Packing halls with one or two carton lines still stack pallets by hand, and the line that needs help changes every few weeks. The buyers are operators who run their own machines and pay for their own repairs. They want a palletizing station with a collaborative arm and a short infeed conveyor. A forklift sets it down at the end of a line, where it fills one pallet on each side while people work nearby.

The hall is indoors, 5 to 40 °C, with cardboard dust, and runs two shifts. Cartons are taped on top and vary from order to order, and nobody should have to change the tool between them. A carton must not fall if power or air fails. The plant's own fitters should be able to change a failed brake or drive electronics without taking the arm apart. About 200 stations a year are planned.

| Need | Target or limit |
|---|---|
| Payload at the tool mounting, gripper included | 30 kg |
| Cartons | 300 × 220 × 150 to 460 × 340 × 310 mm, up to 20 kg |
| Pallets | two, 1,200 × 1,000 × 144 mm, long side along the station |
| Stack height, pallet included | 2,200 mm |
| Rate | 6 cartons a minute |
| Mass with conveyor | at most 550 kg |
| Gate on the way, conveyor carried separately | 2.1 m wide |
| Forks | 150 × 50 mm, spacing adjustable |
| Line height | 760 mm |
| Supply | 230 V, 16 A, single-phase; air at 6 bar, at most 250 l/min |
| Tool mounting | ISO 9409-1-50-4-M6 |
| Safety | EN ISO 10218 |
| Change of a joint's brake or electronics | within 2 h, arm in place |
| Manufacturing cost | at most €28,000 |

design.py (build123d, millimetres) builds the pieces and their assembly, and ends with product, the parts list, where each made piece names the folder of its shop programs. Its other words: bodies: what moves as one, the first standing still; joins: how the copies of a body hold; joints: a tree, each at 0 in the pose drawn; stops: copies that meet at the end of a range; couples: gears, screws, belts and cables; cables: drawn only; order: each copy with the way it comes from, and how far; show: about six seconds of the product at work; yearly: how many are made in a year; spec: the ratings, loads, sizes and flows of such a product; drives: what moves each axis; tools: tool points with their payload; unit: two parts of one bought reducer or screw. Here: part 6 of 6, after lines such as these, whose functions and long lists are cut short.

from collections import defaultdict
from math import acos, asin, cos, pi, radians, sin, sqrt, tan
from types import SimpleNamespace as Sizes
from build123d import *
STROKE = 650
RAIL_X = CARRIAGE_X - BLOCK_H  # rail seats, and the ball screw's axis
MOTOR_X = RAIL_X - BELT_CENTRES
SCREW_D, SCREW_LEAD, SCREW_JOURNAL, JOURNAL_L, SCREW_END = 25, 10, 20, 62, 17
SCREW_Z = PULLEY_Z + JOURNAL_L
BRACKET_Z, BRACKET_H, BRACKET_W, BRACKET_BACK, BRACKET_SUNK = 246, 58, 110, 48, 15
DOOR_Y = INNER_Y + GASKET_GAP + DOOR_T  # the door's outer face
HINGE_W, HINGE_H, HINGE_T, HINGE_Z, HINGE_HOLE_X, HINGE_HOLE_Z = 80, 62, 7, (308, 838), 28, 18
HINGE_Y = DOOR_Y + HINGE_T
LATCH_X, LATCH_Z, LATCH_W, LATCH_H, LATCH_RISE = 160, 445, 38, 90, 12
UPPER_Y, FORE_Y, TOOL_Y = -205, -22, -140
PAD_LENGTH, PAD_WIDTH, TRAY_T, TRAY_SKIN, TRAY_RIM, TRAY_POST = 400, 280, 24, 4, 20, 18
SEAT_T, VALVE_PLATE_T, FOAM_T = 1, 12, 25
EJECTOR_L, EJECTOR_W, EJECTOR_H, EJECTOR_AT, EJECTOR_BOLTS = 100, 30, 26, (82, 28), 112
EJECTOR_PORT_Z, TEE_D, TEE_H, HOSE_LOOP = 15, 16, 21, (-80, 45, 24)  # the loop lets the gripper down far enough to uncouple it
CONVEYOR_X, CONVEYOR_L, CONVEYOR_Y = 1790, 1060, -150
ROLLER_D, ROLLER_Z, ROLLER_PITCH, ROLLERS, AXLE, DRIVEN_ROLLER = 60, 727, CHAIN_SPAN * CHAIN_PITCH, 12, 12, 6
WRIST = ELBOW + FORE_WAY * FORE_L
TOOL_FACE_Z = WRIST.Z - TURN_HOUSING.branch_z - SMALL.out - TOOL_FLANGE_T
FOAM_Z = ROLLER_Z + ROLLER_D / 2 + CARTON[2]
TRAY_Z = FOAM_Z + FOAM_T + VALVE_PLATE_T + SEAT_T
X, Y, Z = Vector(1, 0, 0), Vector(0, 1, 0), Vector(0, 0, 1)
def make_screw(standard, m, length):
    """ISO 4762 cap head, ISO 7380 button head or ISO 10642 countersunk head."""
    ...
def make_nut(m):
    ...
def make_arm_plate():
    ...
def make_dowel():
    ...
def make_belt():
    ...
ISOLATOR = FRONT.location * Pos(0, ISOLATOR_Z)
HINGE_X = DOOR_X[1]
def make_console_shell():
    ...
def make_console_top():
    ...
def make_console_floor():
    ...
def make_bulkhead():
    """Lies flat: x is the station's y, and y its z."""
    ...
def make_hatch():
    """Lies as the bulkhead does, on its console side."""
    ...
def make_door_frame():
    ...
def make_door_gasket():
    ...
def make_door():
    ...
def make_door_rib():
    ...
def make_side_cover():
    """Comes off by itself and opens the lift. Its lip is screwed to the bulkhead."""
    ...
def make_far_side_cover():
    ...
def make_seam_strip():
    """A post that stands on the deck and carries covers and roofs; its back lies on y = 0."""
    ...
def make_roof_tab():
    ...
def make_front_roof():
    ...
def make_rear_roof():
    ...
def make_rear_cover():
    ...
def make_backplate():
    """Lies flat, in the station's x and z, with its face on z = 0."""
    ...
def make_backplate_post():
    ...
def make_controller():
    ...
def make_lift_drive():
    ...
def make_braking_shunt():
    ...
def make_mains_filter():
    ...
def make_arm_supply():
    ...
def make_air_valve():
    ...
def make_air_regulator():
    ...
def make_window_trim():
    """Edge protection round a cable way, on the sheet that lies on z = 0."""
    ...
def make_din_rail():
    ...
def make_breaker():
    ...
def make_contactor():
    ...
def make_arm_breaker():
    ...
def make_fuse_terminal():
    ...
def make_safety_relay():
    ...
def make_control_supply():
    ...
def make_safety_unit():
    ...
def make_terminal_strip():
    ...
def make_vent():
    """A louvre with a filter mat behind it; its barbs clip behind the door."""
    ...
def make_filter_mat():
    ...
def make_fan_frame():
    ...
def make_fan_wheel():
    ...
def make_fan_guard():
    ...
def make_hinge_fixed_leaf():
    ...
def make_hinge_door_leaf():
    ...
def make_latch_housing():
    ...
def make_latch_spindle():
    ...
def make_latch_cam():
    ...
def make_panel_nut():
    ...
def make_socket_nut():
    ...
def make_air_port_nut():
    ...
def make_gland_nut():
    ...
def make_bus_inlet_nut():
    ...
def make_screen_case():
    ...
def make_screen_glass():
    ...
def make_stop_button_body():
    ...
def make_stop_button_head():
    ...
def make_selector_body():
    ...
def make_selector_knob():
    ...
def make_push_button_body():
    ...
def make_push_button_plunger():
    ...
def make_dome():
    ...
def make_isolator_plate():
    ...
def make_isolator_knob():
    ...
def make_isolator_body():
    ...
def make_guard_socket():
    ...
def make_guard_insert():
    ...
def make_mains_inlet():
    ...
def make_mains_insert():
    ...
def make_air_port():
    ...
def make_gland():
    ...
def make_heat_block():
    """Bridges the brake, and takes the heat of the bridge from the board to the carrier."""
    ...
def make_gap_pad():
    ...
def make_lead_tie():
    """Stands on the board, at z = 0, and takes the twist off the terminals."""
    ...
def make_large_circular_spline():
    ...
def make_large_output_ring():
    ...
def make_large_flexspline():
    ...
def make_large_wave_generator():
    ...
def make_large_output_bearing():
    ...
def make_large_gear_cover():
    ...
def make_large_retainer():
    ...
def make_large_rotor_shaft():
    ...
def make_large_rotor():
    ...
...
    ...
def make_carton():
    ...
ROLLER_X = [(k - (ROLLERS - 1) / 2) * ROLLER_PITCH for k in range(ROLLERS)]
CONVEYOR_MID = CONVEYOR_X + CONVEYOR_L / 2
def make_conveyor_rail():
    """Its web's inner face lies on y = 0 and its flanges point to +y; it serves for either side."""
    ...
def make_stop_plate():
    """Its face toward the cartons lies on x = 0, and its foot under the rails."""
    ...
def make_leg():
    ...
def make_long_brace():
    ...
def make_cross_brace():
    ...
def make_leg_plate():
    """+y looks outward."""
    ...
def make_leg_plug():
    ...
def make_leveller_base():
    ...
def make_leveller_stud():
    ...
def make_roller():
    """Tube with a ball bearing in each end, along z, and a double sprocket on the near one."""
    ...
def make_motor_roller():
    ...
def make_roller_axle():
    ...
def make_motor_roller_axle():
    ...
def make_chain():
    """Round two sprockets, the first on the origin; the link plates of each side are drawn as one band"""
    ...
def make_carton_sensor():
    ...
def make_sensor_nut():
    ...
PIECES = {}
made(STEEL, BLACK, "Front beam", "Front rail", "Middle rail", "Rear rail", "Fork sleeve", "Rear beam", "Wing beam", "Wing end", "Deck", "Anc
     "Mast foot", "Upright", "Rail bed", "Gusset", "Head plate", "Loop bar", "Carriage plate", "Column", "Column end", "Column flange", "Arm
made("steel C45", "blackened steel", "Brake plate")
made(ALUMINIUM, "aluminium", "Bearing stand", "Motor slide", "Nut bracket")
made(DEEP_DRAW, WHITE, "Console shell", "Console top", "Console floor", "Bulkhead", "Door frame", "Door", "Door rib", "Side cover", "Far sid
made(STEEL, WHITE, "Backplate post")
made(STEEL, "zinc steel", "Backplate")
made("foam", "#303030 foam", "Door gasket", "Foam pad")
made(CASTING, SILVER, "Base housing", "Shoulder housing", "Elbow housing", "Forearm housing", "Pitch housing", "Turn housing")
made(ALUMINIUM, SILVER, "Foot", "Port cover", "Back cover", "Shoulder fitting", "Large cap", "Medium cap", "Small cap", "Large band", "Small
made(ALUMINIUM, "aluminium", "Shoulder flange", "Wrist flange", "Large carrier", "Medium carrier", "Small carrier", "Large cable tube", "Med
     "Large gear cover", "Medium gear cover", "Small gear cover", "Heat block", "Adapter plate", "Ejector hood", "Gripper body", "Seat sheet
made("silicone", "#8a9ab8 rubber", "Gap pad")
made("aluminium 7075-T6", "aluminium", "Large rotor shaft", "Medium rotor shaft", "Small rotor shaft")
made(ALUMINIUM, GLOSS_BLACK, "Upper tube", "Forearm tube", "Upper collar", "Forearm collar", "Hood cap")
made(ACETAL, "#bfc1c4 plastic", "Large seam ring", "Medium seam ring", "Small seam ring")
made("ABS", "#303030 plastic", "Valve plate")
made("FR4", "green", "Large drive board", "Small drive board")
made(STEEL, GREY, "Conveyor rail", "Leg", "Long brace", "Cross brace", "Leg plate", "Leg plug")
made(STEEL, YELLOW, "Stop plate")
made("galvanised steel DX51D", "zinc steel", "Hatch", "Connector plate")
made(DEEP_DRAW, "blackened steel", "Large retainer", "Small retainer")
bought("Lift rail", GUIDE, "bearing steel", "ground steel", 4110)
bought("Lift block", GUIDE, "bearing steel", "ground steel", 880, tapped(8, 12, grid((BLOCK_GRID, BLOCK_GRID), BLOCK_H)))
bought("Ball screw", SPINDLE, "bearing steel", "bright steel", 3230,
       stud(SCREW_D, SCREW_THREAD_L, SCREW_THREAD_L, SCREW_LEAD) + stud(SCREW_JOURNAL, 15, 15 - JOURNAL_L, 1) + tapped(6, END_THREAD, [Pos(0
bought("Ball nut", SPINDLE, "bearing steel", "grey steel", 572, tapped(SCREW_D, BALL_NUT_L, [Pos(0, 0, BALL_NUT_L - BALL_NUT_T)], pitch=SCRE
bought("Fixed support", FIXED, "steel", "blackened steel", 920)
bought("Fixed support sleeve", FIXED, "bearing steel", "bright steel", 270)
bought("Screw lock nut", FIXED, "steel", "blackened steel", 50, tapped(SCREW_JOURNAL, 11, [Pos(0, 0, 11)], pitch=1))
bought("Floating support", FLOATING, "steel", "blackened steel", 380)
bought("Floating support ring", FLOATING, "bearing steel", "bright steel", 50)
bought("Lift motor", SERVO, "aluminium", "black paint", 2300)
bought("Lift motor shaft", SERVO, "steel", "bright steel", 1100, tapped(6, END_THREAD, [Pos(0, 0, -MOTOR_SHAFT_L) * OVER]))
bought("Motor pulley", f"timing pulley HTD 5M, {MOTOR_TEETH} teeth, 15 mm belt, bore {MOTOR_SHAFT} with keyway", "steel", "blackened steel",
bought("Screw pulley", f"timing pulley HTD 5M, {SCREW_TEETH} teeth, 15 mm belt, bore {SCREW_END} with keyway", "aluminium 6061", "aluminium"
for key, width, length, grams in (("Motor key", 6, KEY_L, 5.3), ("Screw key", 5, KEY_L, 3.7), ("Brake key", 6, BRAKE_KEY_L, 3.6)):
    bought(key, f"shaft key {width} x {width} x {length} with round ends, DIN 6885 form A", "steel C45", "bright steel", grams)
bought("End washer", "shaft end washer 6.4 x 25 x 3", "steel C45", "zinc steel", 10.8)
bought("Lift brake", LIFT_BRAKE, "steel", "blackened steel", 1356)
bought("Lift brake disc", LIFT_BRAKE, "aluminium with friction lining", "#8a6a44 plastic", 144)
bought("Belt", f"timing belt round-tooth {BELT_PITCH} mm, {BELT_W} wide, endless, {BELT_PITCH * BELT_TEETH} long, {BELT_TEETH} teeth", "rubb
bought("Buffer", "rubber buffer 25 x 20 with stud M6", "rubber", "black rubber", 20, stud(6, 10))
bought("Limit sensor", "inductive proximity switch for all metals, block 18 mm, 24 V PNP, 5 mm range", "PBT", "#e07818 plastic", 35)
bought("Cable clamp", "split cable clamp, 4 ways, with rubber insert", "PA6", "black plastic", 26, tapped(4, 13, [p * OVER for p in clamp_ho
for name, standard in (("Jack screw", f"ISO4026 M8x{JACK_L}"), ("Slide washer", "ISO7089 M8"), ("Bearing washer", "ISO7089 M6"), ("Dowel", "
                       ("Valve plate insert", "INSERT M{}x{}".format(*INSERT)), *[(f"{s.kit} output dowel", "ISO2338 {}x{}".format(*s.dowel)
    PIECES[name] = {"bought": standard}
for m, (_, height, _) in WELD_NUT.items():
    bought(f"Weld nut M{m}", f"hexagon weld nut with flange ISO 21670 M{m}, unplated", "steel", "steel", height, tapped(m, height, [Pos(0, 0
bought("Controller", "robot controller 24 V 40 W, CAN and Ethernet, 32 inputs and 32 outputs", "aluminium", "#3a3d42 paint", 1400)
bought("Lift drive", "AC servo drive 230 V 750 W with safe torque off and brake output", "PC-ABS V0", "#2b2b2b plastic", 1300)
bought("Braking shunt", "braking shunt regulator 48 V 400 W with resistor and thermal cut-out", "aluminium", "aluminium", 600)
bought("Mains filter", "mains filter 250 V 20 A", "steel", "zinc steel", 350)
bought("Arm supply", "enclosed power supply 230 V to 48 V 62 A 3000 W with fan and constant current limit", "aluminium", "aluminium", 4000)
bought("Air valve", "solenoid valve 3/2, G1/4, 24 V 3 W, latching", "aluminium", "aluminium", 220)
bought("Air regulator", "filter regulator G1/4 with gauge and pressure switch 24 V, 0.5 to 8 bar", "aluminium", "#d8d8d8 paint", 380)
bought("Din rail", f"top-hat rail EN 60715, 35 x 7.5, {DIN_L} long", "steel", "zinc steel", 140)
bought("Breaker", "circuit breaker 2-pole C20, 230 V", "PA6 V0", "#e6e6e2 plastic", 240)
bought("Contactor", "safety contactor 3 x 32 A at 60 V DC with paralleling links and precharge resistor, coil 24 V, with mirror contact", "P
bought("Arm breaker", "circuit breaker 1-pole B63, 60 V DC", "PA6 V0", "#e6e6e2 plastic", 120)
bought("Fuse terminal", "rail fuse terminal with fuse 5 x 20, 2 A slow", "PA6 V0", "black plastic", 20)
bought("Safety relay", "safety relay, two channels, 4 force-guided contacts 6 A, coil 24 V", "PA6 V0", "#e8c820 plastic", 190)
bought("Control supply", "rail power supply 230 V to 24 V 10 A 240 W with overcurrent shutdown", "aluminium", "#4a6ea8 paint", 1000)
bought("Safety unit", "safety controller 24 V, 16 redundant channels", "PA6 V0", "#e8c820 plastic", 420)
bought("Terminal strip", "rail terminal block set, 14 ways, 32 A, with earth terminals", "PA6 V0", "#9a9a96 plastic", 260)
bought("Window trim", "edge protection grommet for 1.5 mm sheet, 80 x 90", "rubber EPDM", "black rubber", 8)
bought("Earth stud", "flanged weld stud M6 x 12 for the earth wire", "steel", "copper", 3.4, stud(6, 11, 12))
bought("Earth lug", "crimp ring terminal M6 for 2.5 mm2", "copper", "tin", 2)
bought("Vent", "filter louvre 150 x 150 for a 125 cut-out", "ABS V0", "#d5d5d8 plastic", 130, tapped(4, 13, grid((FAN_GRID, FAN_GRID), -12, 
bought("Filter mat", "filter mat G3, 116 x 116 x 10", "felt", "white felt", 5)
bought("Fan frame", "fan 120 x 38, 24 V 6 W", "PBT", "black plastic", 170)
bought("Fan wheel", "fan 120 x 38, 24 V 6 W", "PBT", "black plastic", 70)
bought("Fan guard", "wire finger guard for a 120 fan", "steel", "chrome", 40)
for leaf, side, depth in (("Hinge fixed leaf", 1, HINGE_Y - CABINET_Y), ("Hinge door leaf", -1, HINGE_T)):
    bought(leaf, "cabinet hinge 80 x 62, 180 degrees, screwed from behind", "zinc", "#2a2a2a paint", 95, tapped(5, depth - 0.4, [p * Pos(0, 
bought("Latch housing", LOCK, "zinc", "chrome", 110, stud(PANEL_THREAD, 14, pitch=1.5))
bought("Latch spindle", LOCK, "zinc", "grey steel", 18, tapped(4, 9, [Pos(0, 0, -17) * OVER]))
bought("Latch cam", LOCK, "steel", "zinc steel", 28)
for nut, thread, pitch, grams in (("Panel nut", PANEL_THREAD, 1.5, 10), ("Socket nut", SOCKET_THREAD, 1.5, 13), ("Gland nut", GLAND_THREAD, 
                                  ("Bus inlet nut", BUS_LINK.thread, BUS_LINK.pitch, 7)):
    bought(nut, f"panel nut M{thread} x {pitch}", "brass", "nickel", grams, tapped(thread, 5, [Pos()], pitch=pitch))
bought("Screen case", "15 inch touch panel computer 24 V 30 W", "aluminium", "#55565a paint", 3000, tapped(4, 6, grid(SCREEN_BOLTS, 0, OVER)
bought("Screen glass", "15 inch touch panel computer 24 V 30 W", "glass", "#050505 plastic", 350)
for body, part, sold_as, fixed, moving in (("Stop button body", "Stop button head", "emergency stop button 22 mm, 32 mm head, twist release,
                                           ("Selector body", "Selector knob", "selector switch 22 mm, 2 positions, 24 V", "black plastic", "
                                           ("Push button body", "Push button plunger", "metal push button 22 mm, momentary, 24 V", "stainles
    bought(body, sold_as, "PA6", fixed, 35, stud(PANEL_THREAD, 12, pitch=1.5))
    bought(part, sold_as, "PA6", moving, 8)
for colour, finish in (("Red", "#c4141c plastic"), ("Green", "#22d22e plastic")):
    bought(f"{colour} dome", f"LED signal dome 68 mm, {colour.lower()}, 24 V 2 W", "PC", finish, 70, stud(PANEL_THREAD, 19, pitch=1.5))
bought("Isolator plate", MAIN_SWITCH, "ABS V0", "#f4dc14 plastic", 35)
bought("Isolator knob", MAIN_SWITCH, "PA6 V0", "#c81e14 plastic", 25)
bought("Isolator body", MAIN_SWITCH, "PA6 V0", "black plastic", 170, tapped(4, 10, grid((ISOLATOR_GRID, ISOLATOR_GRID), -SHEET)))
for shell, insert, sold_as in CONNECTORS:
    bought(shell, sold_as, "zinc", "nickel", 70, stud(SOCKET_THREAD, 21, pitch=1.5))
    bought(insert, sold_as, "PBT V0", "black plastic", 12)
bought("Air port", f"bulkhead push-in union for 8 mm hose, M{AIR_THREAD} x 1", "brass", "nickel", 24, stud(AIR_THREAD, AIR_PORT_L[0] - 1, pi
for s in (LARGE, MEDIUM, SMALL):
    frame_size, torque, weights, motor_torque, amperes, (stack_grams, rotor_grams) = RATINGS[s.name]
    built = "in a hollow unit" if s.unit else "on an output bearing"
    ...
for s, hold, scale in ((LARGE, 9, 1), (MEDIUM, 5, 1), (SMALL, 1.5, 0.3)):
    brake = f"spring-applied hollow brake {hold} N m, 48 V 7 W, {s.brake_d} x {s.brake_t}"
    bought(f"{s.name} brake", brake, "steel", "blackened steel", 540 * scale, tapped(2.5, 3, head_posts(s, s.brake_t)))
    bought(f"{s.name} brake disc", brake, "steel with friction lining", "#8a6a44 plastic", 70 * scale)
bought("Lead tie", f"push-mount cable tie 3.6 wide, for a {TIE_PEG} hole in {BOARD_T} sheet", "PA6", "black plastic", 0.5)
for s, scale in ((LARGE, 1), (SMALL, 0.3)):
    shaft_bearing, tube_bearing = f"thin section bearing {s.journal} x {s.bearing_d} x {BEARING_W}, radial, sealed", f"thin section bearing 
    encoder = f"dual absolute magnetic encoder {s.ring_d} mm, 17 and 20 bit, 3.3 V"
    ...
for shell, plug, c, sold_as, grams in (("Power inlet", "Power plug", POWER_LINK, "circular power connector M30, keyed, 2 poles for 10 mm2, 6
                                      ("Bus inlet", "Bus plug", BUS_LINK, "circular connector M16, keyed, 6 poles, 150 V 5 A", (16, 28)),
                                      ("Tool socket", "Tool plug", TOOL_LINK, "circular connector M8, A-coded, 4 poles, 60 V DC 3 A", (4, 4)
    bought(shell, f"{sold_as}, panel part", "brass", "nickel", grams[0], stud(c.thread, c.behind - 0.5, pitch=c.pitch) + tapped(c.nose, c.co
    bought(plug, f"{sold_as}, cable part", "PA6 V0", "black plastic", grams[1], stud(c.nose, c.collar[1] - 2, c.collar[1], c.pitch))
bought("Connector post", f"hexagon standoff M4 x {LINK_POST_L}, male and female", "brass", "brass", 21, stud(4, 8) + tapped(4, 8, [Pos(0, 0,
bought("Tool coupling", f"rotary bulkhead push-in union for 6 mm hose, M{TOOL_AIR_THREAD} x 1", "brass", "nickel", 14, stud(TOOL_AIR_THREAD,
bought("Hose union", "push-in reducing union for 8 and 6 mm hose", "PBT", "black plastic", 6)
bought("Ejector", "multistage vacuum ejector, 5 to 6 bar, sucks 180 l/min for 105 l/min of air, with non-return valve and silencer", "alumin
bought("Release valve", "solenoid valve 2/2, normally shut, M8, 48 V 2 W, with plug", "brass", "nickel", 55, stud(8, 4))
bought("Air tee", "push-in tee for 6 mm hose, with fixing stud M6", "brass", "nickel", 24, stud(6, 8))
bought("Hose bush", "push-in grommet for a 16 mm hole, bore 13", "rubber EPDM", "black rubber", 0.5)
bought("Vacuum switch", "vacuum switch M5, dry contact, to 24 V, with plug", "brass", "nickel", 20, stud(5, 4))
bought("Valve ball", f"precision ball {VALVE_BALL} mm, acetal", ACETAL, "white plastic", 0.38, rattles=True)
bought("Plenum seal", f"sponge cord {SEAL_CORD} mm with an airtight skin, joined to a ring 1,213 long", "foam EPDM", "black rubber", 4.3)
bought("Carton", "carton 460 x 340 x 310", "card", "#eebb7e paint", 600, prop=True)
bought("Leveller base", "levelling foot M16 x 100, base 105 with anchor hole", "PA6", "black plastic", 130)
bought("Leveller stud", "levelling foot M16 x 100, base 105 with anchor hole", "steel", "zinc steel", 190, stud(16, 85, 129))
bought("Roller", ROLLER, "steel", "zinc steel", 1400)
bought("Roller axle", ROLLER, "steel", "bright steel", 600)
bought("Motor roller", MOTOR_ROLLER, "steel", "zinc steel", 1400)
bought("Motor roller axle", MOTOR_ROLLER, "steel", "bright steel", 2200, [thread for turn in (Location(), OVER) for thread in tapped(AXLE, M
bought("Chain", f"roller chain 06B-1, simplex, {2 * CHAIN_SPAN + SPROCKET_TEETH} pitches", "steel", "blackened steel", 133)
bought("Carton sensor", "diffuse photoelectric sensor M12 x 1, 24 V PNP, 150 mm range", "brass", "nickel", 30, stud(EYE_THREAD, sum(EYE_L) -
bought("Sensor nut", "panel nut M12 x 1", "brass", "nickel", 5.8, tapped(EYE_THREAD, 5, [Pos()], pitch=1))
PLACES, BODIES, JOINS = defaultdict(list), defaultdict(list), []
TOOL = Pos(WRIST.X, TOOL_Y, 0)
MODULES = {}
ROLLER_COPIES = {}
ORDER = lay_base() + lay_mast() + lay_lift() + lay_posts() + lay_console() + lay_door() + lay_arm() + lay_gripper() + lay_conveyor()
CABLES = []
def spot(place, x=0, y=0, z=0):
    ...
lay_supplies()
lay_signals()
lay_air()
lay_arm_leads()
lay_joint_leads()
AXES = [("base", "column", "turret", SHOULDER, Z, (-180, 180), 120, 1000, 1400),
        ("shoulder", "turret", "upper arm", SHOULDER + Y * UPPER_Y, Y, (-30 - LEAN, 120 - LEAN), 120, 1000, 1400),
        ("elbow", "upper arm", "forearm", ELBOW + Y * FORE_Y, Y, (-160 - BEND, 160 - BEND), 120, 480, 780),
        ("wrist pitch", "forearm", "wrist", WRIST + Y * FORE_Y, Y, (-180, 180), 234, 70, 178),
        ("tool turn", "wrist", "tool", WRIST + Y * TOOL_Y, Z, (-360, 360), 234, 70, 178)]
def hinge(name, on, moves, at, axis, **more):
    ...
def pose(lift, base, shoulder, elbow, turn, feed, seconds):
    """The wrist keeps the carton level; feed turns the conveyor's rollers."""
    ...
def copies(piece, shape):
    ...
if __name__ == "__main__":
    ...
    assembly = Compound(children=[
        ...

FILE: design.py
        *copies("Belt", make_belt()),  # Belt
        *copies("Seam strip", make_seam_strip()),  # Seam strip
        *copies("Button screw M5x10", make_screw("ISO7380", 5, 10)),  # Button screw M5x10
        *copies("Front roof", make_front_roof()),  # Front roof
        *copies("Console shell", make_console_shell()),  # Console shell
        *copies("Console top", make_console_top()),  # Console top
        *copies("Console floor", make_console_floor()),  # Console floor
        *copies("Bulkhead", make_bulkhead()),  # Bulkhead
        *copies("Door frame", make_door_frame()),  # Door frame
        *copies("Backplate post", make_backplate_post()),  # Backplate post
        *copies("Window trim", make_window_trim()),  # Window trim
        *copies("Hatch", make_hatch()),  # Hatch
        *copies("Button screw M5x8", make_screw("ISO7380", 5, 8)),  # Button screw M5x8
        *copies("Side cover", make_side_cover()),  # Side cover
        *copies("Far side cover", make_far_side_cover()),  # Far side cover
        *copies("Rear cover", make_rear_cover()),  # Rear cover
        *copies("Roof tab", make_roof_tab()),  # Roof tab
        *copies("Rear roof", make_rear_roof()),  # Rear roof
        *copies("Screen case", make_screen_case()),  # Screen case
        *copies("Screen glass", make_screen_glass()),  # Screen glass
        *copies("Button screw M4x6", make_screw("ISO7380", 4, 6)),  # Button screw M4x6
        *copies("Stop button body", make_stop_button_body()),  # Stop button body
        *copies("Stop button head", make_stop_button_head()),  # Stop button head
        *copies("Panel nut", make_panel_nut()),  # Panel nut
        *copies("Selector body", make_selector_body()),  # Selector body
        *copies("Selector knob", make_selector_knob()),  # Selector knob
        *copies("Push button body", make_push_button_body()),  # Push button body
        *copies("Push button plunger", make_push_button_plunger()),  # Push button plunger
        *copies("Red dome", make_dome()),  # Red dome
        *copies("Green dome", make_dome()),  # Green dome
        *copies("Mains inlet", make_mains_inlet()),  # Mains inlet
        *copies("Mains insert", make_mains_insert()),  # Mains insert
        *copies("Socket nut", make_socket_nut()),  # Socket nut
        *copies("Air port", make_air_port()),  # Air port
        *copies("Air port nut", make_air_port_nut()),  # Air port nut
        *copies("Guard socket", make_guard_socket()),  # Guard socket
        *copies("Guard insert", make_guard_insert()),  # Guard insert
        *copies("Gland", make_gland()),  # Gland
        *copies("Gland nut", make_gland_nut()),  # Gland nut
        *copies("Isolator body", make_isolator_body()),  # Isolator body
        *copies("Isolator plate", make_isolator_plate()),  # Isolator plate
        *copies("Isolator knob", make_isolator_knob()),  # Isolator knob
        *copies("Backplate", make_backplate()),  # Backplate
        *copies("Controller", make_controller()),  # Controller
        *copies("Lift drive", make_lift_drive()),  # Lift drive
        *copies("Braking shunt", make_braking_shunt()),  # Braking shunt
        *copies("Mains filter", make_mains_filter()),  # Mains filter
        *copies("Arm supply", make_arm_supply()),  # Arm supply
        *copies("Air valve", make_air_valve()),  # Air valve
        *copies("Air regulator", make_air_regulator()),  # Air regulator
        *copies("Din rail", make_din_rail()),  # Din rail
        *copies("Breaker", make_breaker()),  # Breaker
        *copies("Control supply", make_control_supply()),  # Control supply
        *copies("Safety unit", make_safety_unit()),  # Safety unit
        *copies("Safety relay", make_safety_relay()),  # Safety relay
        *copies("Fuse terminal", make_fuse_terminal()),  # Fuse terminal
        *copies("Arm breaker", make_arm_breaker()),  # Arm breaker
        *copies("Contactor", make_contactor()),  # Contactor
        *copies("Terminal strip", make_terminal_strip()),  # Terminal strip
        *copies("Cap screw M6x12", make_screw("ISO4762", 6, 12)),  # Cap screw M6x12
        *copies("Door gasket", make_door_gasket()),  # Door gasket
        *copies("Door", make_door()),  # Door
        *copies("Door rib", make_door_rib()),  # Door rib
        *copies("Vent", make_vent()),  # Vent
        *copies("Filter mat", make_filter_mat()),  # Filter mat
        *copies("Fan frame", make_fan_frame()),  # Fan frame
        *copies("Fan wheel", make_fan_wheel()),  # Fan wheel
        *copies("Fan guard", make_fan_guard()),  # Fan guard
        *copies("Cap screw M4x50", make_screw("ISO4762", 4, 50)),  # Cap screw M4x50
        *copies("Latch housing", make_latch_housing()),  # Latch housing
        *copies("Latch spindle", make_latch_spindle()),  # Latch spindle
        *copies("Hinge door leaf", make_hinge_door_leaf()),  # Hinge door leaf

        *copies("Hinge fixed leaf", make_hinge_fixed_leaf()),  # Hinge fixed leaf
        *copies("Latch cam", make_latch_cam()),  # Latch cam
        *copies("Cap screw M4x6", make_screw("ISO4762", 4, 6)),  # Cap screw M4x6
        *copies("Arm plate", make_arm_plate()),  # Arm plate
        *copies("Dowel", make_dowel()),  # Dowel
        *copies("Cap screw M10x30", make_screw("ISO4762", 10, 30)),  # Cap screw M10x30
        *copies("Base housing", make_base_housing()),  # Base housing
        *copies("Large circular spline", make_large_circular_spline()),  # Large circular spline
        *copies("Large output ring", make_large_output_ring()),  # Large output ring
        *copies("Large flexspline", make_large_flexspline()),  # Large flexspline
        *copies("Large wave generator", make_large_wave_generator()),  # Large wave generator
        *copies("Large output bearing", make_large_output_bearing()),  # Large output bearing
        *copies("Cap screw M8x55", make_screw("ISO4762", 8, 55)),  # Cap screw M8x55
        *copies("Large output dowel", make_large_output_dowel()),  # Large output dowel
        *copies("Large rotor shaft", make_large_rotor_shaft()),  # Large rotor shaft
        *copies("Large rotor", make_large_rotor()),  # Large rotor
        *copies("Large shaft bearing inner ring", make_large_shaft_bearing_inner_ring()),  # Large shaft bearing inner ring
        *copies("Large shaft bearing outer ring", make_large_shaft_bearing_outer_ring()),  # Large shaft bearing outer ring
        *copies("Large gear cover", make_large_gear_cover()),  # Large gear cover
        *copies("Large retainer", make_large_retainer()),  # Large retainer
        *copies("Countersunk screw M3x8", make_screw("ISO10642", 3, 8)),  # Countersunk screw M3x8
        *copies("Large carrier", make_large_carrier()),  # Large carrier
        *copies("Large stator", make_large_stator()),  # Large stator
        *copies("Large end winding", make_large_end_winding()),  # Large end winding
        *copies("Large wave washer", make_large_wave_washer()),  # Large wave washer
        *copies("Cap screw M4x35", make_screw("ISO4762", 4, 35)),  # Cap screw M4x35
        *copies("Large cable tube", make_large_cable_tube()),  # Large cable tube
        *copies("Large tube bearing inner ring", make_large_tube_bearing_inner_ring()),  # Large tube bearing inner ring
        *copies("Large tube bearing outer ring", make_large_tube_bearing_outer_ring()),  # Large tube bearing outer ring
        *copies("Medium brake", make_medium_brake()),  # Medium brake
        *copies("Medium brake disc", make_medium_brake_disc()),  # Medium brake disc
        *copies("Cap screw M4x25", make_screw("ISO4762", 4, 25)),  # Cap screw M4x25
        *copies("Large motor encoder ring", make_large_motor_encoder_ring()),  # Large motor encoder ring
        *copies("Large output encoder ring", make_large_output_encoder_ring()),  # Large output encoder ring
        *copies("Large encoder head", make_large_encoder_head()),  # Large encoder head
        *copies("Cap screw M2.5x8", make_screw("ISO4762", 2.5, 8)),  # Cap screw M2.5x8
        *copies("Large standoff", make_large_standoff()),  # Large standoff
        *copies("Heat block", make_heat_block()),  # Heat block
        *copies("Cap screw M3x20", make_screw("ISO4762", 3, 20)),  # Cap screw M3x20
        *copies("Gap pad", make_gap_pad()),  # Gap pad
        *copies("Large drive board", make_large_drive_board()),  # Large drive board
        *copies("Lead tie", make_lead_tie()),  # Lead tie
        *copies("Cap screw M3x6", make_screw("ISO4762", 3, 6)),  # Cap screw M3x6
        *copies("Cap screw M3x10", make_screw("ISO4762", 3, 10)),  # Cap screw M3x10
        *copies("Large band", make_large_band()),  # Large band
        *copies("Foot", make_foot()),  # Foot
        *copies("Port cover", make_port_cover()),  # Port cover
        *copies("Cap screw M4x20", make_screw("ISO4762", 4, 20)),  # Cap screw M4x20
        *copies("Connector plate", make_connector_plate()),  # Connector plate
        *copies("Power inlet", make_power_inlet()),  # Power inlet
        *copies("Bus inlet", make_bus_inlet()),  # Bus inlet
        *copies("Bus inlet nut", make_bus_inlet_nut()),  # Bus inlet nut
        *copies("Connector post", make_connector_post()),  # Connector post
        *copies("Button screw M4x8", make_screw("ISO7380", 4, 8)),  # Button screw M4x8
        *copies("Power plug", make_power_plug()),  # Power plug
        *copies("Bus plug", make_bus_plug()),  # Bus plug
        *copies("Shoulder housing", make_shoulder_housing()),  # Shoulder housing
        *copies("Large brake", make_large_brake()),  # Large brake
        *copies("Large brake disc", make_large_brake_disc()),  # Large brake disc
        *copies("Large seam ring", make_large_seam_ring()),  # Large seam ring
        *copies("Shoulder flange", make_shoulder_flange()),  # Shoulder flange
        *copies("Back cover", make_back_cover()),  # Back cover
        *copies("Countersunk screw M3x10", make_screw("ISO10642", 3, 10)),  # Countersunk screw M3x10
        *copies("Countersunk screw M8x20", make_screw("ISO10642", 8, 20)),  # Countersunk screw M8x20
        *copies("Shoulder fitting", make_shoulder_fitting()),  # Shoulder fitting
        *copies("Upper tube", make_upper_tube()),  # Upper tube
        *copies("Upper collar", make_upper_collar()),  # Upper collar
        *copies("Countersunk screw M4x8", make_screw("ISO10642", 4, 8)),  # Countersunk screw M4x8
        *copies("Elbow housing", make_elbow_housing()),  # Elbow housing
        *copies("Medium circular spline", make_medium_circular_spline()),  # Medium circular spline
        *copies("Medium output ring", make_medium_output_ring()),  # Medium output ring
        *copies("Medium flexspline", make_medium_flexspline()),  # Medium flexspline
        *copies("Medium wave generator", make_medium_wave_generator()),  # Medium wave generator
        *copies("Medium output bearing", make_medium_output_bearing()),  # Medium output bearing
        *copies("Cap screw M5x20", make_screw("ISO4762", 5, 20)),  # Cap screw M5x20
        *copies("Medium rotor shaft", make_medium_rotor_shaft()),  # Medium rotor shaft
        *copies("Medium rotor", make_medium_rotor()),  # Medium rotor
        *copies("Medium gear cover", make_medium_gear_cover()),  # Medium gear cover
        *copies("Medium carrier", make_medium_carrier()),  # Medium carrier
        *copies("Medium stator", make_medium_stator()),  # Medium stator
        *copies("Medium end winding", make_medium_end_winding()),  # Medium end winding
        *copies("Cap screw M4x60", make_screw("ISO4762", 4, 60)),  # Cap screw M4x60
        *copies("Medium cable tube", make_medium_cable_tube()),  # Medium cable tube
        *copies("Medium seam ring", make_medium_seam_ring()),  # Medium seam ring
        *copies("Countersunk screw M5x12", make_screw("ISO10642", 5, 12)),  # Countersunk screw M5x12
        *copies("Forearm housing", make_forearm_housing()),  # Forearm housing
        *copies("Pitch housing", make_pitch_housing()),  # Pitch housing
        *copies("Forearm tube", make_forearm_tube()),  # Forearm tube
        *copies("Forearm collar", make_forearm_collar()),  # Forearm collar
        *copies("Hose union", make_hose_union()),  # Hose union
        *copies("Countersunk screw M4x10", make_screw("ISO10642", 4, 10)),  # Countersunk screw M4x10
        *copies("Small circular spline", make_small_circular_spline()),  # Small circular spline
        *copies("Small output ring", make_small_output_ring()),  # Small output ring
        *copies("Small flexspline", make_small_flexspline()),  # Small flexspline
        *copies("Small wave generator", make_small_wave_generator()),  # Small wave generator
        *copies("Small output bearing", make_small_output_bearing()),  # Small output bearing
        *copies("Cap screw M3x16", make_screw("ISO4762", 3, 16)),  # Cap screw M3x16
        *copies("Small output dowel", make_small_output_dowel()),  # Small output dowel
        *copies("Small rotor shaft", make_small_rotor_shaft()),  # Small rotor shaft
        *copies("Small rotor", make_small_rotor()),  # Small rotor
        *copies("Small shaft bearing inner ring", make_small_shaft_bearing_inner_ring()),  # Small shaft bearing inner ring
        *copies("Small shaft bearing outer ring", make_small_shaft_bearing_outer_ring()),  # Small shaft bearing outer ring
        *copies("Small gear cover", make_small_gear_cover()),  # Small gear cover
        *copies("Small retainer", make_small_retainer()),  # Small retainer
        *copies("Countersunk screw M3x6", make_screw("ISO10642", 3, 6)),  # Countersunk screw M3x6
        *copies("Small carrier", make_small_carrier()),  # Small carrier
        *copies("Small stator", make_small_stator()),  # Small stator
        *copies("Small end winding", make_small_end_winding()),  # Small end winding
        *copies("Small wave washer", make_small_wave_washer()),  # Small wave washer
        *copies("Cap screw M3x50", make_screw("ISO4762", 3, 50)),  # Cap screw M3x50
        *copies("Small cable tube", make_small_cable_tube()),  # Small cable tube
        *copies("Small tube bearing inner ring", make_small_tube_bearing_inner_ring()),  # Small tube bearing inner ring
        *copies("Small tube bearing outer ring", make_small_tube_bearing_outer_ring()),  # Small tube bearing outer ring
        *copies("Small brake", make_small_brake()),  # Small brake
        *copies("Small brake disc", make_small_brake_disc()),  # Small brake disc
        *copies("Cap screw M2.5x20", make_screw("ISO4762", 2.5, 20)),  # Cap screw M2.5x20
        *copies("Small motor encoder ring", make_small_motor_encoder_ring()),  # Small motor encoder ring
        *copies("Small output encoder ring", make_small_output_encoder_ring()),  # Small output encoder ring
        *copies("Small encoder head", make_small_encoder_head()),  # Small encoder head
        *copies("Small standoff", make_small_standoff()),  # Small standoff
        *copies("Small drive board", make_small_drive_board()),  # Small drive board
        *copies("Small seam ring", make_small_seam_ring()),  # Small seam ring
        *copies("Wrist flange", make_wrist_flange()),  # Wrist flange
        *copies("Cap screw M5x16", make_screw("ISO4762", 5, 16)),  # Cap screw M5x16
        *copies("Turn housing", make_turn_housing()),  # Turn housing
        *copies("Small band", make_small_band()),  # Small band
        *copies("Tool flange", make_tool_flange()),  # Tool flange
        *copies("Tool socket", make_tool_socket()),  # Tool socket
        *copies("Tool coupling", make_tool_coupling()),  # Tool coupling
        *copies("Countersunk screw M4x12", make_screw("ISO10642", 4, 12)),  # Countersunk screw M4x12
        *copies("Large cap", make_large_cap()),  # Large cap
        *copies("Large cap seal", make_large_cap_seal()),  # Large cap seal
        *copies("Cap screw M4x16", make_screw("ISO4762", 4, 16)),  # Cap screw M4x16
        *copies("Medium cap", make_medium_cap()),  # Medium cap
        *copies("Medium cap seal", make_medium_cap_seal()),  # Medium cap seal
        *copies("Small cap", make_small_cap()),  # Small cap
        *copies("Small cap seal", make_small_cap_seal()),  # Small cap seal
        *copies("Cap screw M3x12", make_screw("ISO4762", 3, 12)),  # Cap screw M3x12
        *copies("Cap screw M12x30", make_screw("ISO4762", 12, 30)),  # Cap screw M12x30
        *copies("Stem", make_stem()),  # Stem
        *copies("Tool dowel", make_tool_dowel()),  # Tool dowel
        *copies("Tool plug", make_tool_plug()),  # Tool plug
        *copies("Adapter plate", make_adapter_plate()),  # Adapter plate
        *copies("Hose bush", make_hose_bush()),  # Hose bush
        *copies("Countersunk screw M5x16", make_screw("ISO10642", 5, 16)),  # Countersunk screw M5x16
        *copies("Valve plate", make_valve_plate()),  # Valve plate
        *copies("Foam pad", make_foam_pad()),  # Foam pad
        *copies("Seat sheet", make_seat_sheet()),  # Seat sheet
        *copies("Gripper body", make_gripper_body()),  # Gripper body
        *copies("Plenum seal", make_plenum_seal()),  # Plenum seal
        *copies("Valve plate insert", make_valve_plate_insert()),  # Valve plate insert
        *copies("Valve ball", make_valve_ball()),  # Valve ball
        *copies("Cap screw M5x35", make_screw("ISO4762", 5, 35)),  # Cap screw M5x35
        *copies("Countersunk screw M5x35", make_screw("ISO10642", 5, 35)),  # Countersunk screw M5x35
        *copies("Ejector", make_ejector()),  # Ejector
        *copies("Vacuum switch", make_vacuum_switch()),  # Vacuum switch
        *copies("Release valve", make_release_valve()),  # Release valve
        *copies("Air tee", make_air_tee()),  # Air tee
        *copies("Ejector hood", make_ejector_hood()),  # Ejector hood
        *copies("Cap screw M6x55", make_screw("ISO4762", 6, 55)),  # Cap screw M6x55
        *copies("Hood cap", make_hood_cap()),  # Hood cap
        *copies("Button screw M4x12", make_screw("ISO7380", 4, 12)),  # Button screw M4x12
        *copies("Leg", make_leg()),  # Leg
        *copies("Leg plug", make_leg_plug()),  # Leg plug
        *copies("Leg plate", make_leg_plate()),  # Leg plate
        *copies("Long brace", make_long_brace()),  # Long brace
        *copies("Cross brace", make_cross_brace()),  # Cross brace
        *copies("Leveller base", make_leveller_base()),  # Leveller base
        *copies("Leveller stud", make_leveller_stud()),  # Leveller stud
        *copies("Nut M16", make_nut(16)),  # Nut M16
        *copies("Conveyor rail", make_conveyor_rail()),  # Conveyor rail
        *copies("Roller", make_roller()),  # Roller
        *copies("Roller axle", make_roller_axle()),  # Roller axle
        *copies("Motor roller", make_motor_roller()),  # Motor roller
        *copies("Motor roller axle", make_motor_roller_axle()),  # Motor roller axle
        *copies("Chain", make_chain()),  # Chain
        *copies("Nut M12", make_nut(12)),  # Nut M12
        *copies("Stop plate", make_stop_plate()),  # Stop plate
        *copies("Carton sensor", make_carton_sensor()),  # Carton sensor
        *copies("Sensor nut", make_sensor_nut()),  # Sensor nut
        *copies("Cap screw M8x20", make_screw("ISO4762", 8, 20)),  # Cap screw M8x20
        *copies("Nut M8", make_nut(8)),  # Nut M8
        *copies("Cap screw M8x16", make_screw("ISO4762", 8, 16)),  # Cap screw M8x16
        *copies("Carton", make_carton()),  # Carton
    ])

product = {
    "name": "Mobile cobot palletizing station, 30 kg",
    "yearly": 200,
    "pieces": PIECES,
    "bodies": dict(BODIES),
    "joins": JOINS,
    "joints": [{"name": "lift", "type": "slide", "on": "frame", "moves": "column", "at": [RAIL_X, 0, BRACKET_Z], "axis": [0, 0, 1], "range": [0, STROKE]},
               hinge("lift screw", "frame", "lift screw", (RAIL_X, 0, SCREW_Z), Z),
               hinge("lift motor", "frame", "lift motor", (MOTOR_X, 0, SCREW_Z), Z),
               *[hinge(name, on, moves, at, axis, range=list(span)) for name, on, moves, at, axis, span, *_ in AXES],
               *[hinge(f"{name} rotor", MODULES[name].fixed, f"{name} rotor", (MODULES[name].at * Pos(0, 0, MODULES[name].size.stack0)).position, axis) for name, _, _, _, axis, *_ in AXES],
               hinge("door", "frame", "door", (HINGE_X, -HINGE_Y, HINGE_Z[0]), Z, range=[0, 180], after={"latch": 90}, holds_by="hand"),
               hinge("latch", "door", "latch", (LATCH_X, -DOOR_Y, LATCH_Z), Y, range=[0, 90], holds_by=["Latch cam-1", "Door frame-1"]),
               hinge("main switch", "frame", "main switch", ISOLATOR.position, X, range=[0, 90], holds_by=["Isolator plate-1", "Isolator knob-1"]),
               *[hinge(f"roller {k + 1}", "frame", f"roller {k + 1}", (CONVEYOR_MID + x, CONVEYOR_Y, ROLLER_Z), Y) for k, x in enumerate(ROLLER_X)]],
    "stops": [{"joint": "lift", "at": 0, "between": ["Carriage plate-1", "Buffer-1"]}, {"joint": "lift", "at": STROKE, "between": ["Nut bracket-1", "Buffer-3"]},
              {"joint": "door", "at": 0, "between": ["Door-1", "Door gasket-1"]}, {"joint": "door", "at": 180, "between": ["Hinge door leaf-1", "Hinge fixed leaf-1"]}],
    "couples": [{"follows": "lift screw", "drive": "lift", "ratio": -360 / SCREW_LEAD, "between": ["Ball screw-1", "Ball nut-1"], "unit": True},
                {"follows": "lift motor", "drive": "lift screw", "between": ["Motor pulley-1", "Screw pulley-1"], "belt": "Belt-1"},
                *[{"follows": f"roller {k}", "drive": f"roller {near}", "between": [ROLLER_COPIES[k], ROLLER_COPIES[near]], "belt": f"Chain-{min(k, near)}"}
                  for k, near in [(k, k + 1) for k in range(DRIVEN_ROLLER - 1, 0, -1)] + [(k + 1, k) for k in range(DRIVEN_ROLLER, ROLLERS)]],
                *[{"follows": f"{name} rotor", "drive": name, "ratio": MODULES[name].size.ratio * (-1 if MODULES[name].fixed == on else 1), "between": MODULES[name].gear, "unit": True} for name, on, *_ in AXES]],

    "drives": [{"joint": "lift", "by": ["Lift motor-1", "Lift motor shaft-1"], "rated": 2500, "peak": 6000, "speed": 100, "brake": True},
               {"joint": f"roller {DRIVEN_ROLLER}", "by": ["Motor roller axle-1", "Motor roller-1"], "rated": 4, "peak": 8, "speed": 380},
               *[{"joint": name, "by": MODULES[name].motor, "rated": rated, "peak": peak, "speed": speed, "brake": True} for name, *_, speed, rated, peak in AXES]],
    "tools": [{"on": "Tool flange-1", "at": [WRIST.X, TOOL_Y, TOOL_FACE_Z], "payload_kg": 30}],
    # 230 V, 16 A: mains inlet, main switch, C20 breaker, filter, terminals; 2.5 mm2 cores. Earth goes to the floor's stud, and from there to the deck's and to the terminals;
    # these earth the rail with the backplate and its units, the door, and the mast with both covers. The lift motor's earth runs in its own cable.
    # 230 V from the terminals: both supplies and the lift drive.
    # 48 V, 62 A: arm supply, B63 breaker, two contactors in series, and behind them the braking shunt and two 10 mm2 cores to the power plug under the foot; from its inlet to the base, shoulder and elbow boards in turn.
    # The elbow board's 15 A fuse feeds two 2.5 mm2 cores to both wrist boards.
    # 48 V, 2 A: from the supply by the second fuse terminal, never cut. By the bus plug under the foot, the grey cable takes it to every board three times, with GND and the CAN pair:
    # straight as LOGIC, through the first safety relay (the brake relay) as BRAKE, and through the second (the drive relay) as GATE.
    # The CAN pair ends in 120 ohm at the controller's port, and at the far end in 240 ohm on each of the two wrist boards.
    # Stop, category 1: the button's two contacts and the guard's go to the safety unit. The drives ramp down, and after 0.5 s at the latest it drops both contactors, both relays and the lift drive's safe torque off,
    # and reads their mirror contacts back. The drive relay's four contacts cut GATE, the lift motor's brake, the ball screw's brake and the motor roller's supply.
    # So the bridges lose their bus and their gate supply, the conveyor its power and all seven brakes their current, whatever a processor does. Encoders and processors stay alive.
    # Release: while the last desk button is held, the safety unit closes the brake relay alone, and the joint chosen on the screen can be moved by hand against its pulsed brake; the lift stays braked.
    # 24 V, 10 A: control supply, for controller, safety unit, screen and fan; through the controller's outputs for both domes, the air valve and the ball screw's brake.
    # Motor roller, 1.5 A: control supply, first fuse terminal, drive relay, terminal strip, black cable. The controller gives its driver only the run signal, by the same strip and cable.
    # 12 V, 0.5 A from GATE and 3.3 V, 0.15 A from LOGIC: a step-down converter each on every drive board, for its gate drivers, and for processor, CAN and encoder.
    # Base and shoulder motors 56 A (78 peak) and elbow 27 A (44) on 8 mm2, wrist 7.6 A (19) on 1.5 mm2: the three-phase bridge of the joint's own board, by three orange leads.
    # Its brake takes the board's watched output by the red lead, its encoder the SPI input by the grey one, and the winding's thermistor an input by the blue one.
    # Lift motor 4.5 A, 13 A peak: lift drive, orange cable; its encoder, grey cable; its brake, the drive's brake output, drive relay, red cable. The controller commands the drive by a grey cable.
    # Brake on the ball screw: an output of the controller, drive relay, red cable. It is shut whenever the lift stands, or the drive reports that the motor has lost its load.
    # Controller inputs, a cable each: both limit sensors, carton sensor, pressure switch, selector, two buttons, safety unit; Ethernet to the screen. The guard socket also takes the line's signals.
    # Vacuum switch and release valve: input and output of the tool turn board, by the M8 socket in the tool flange.
    # Air, 6 bar: upper port, regulator, valve and 8 x 1 hose, by the union under the foot to the one before the wrist; then 0.9 m of 6 x 1 by the tool flange's rotary union to the tee.
    # With both ejectors at work 5.3 bar is left there. The valve vents by the lower port.
    "cables": CABLES,
    "order": ORDER,
    "show": [pose(330, 0, 0, 0, 0, 0, 3.3), pose(330, 0, -15, 5, 0, 0, 1.2), pose(330, -95, -25, 30, 95, 360, 1.6), pose(330, -95, 12, 32, 95, 720, 1.4), pose(330, -95, -20, 20, 95, 900, 1), pose(330, 0, -15, 5, 0, 1260, 1.4),
             pose(330, 0, 0, 0, 0, 1260, 1), pose(0, 0, 0, 0, 0, 1260, 3.3)],
    "spec": {"grams": 455000,
             "volts": 230, "watts": 3600,
             # The air is sucked, not pressed: 0.6 bar below the room's on 40 cells of 32 mm hold 1,900 N
             "flows": [{"of": "air", "bar": 0.6, "in": list((TOOL * valves(FOAM_Z + FOAM_T / 2)[0]).position), "bore": 1.5,
                        "out": list(spot(TOOL * EJECTORS[1], EJECTOR_L / 2 - 5, 0, TRAY_Z + TRAY_T + EJECTOR_PORT_Z))}]},
}
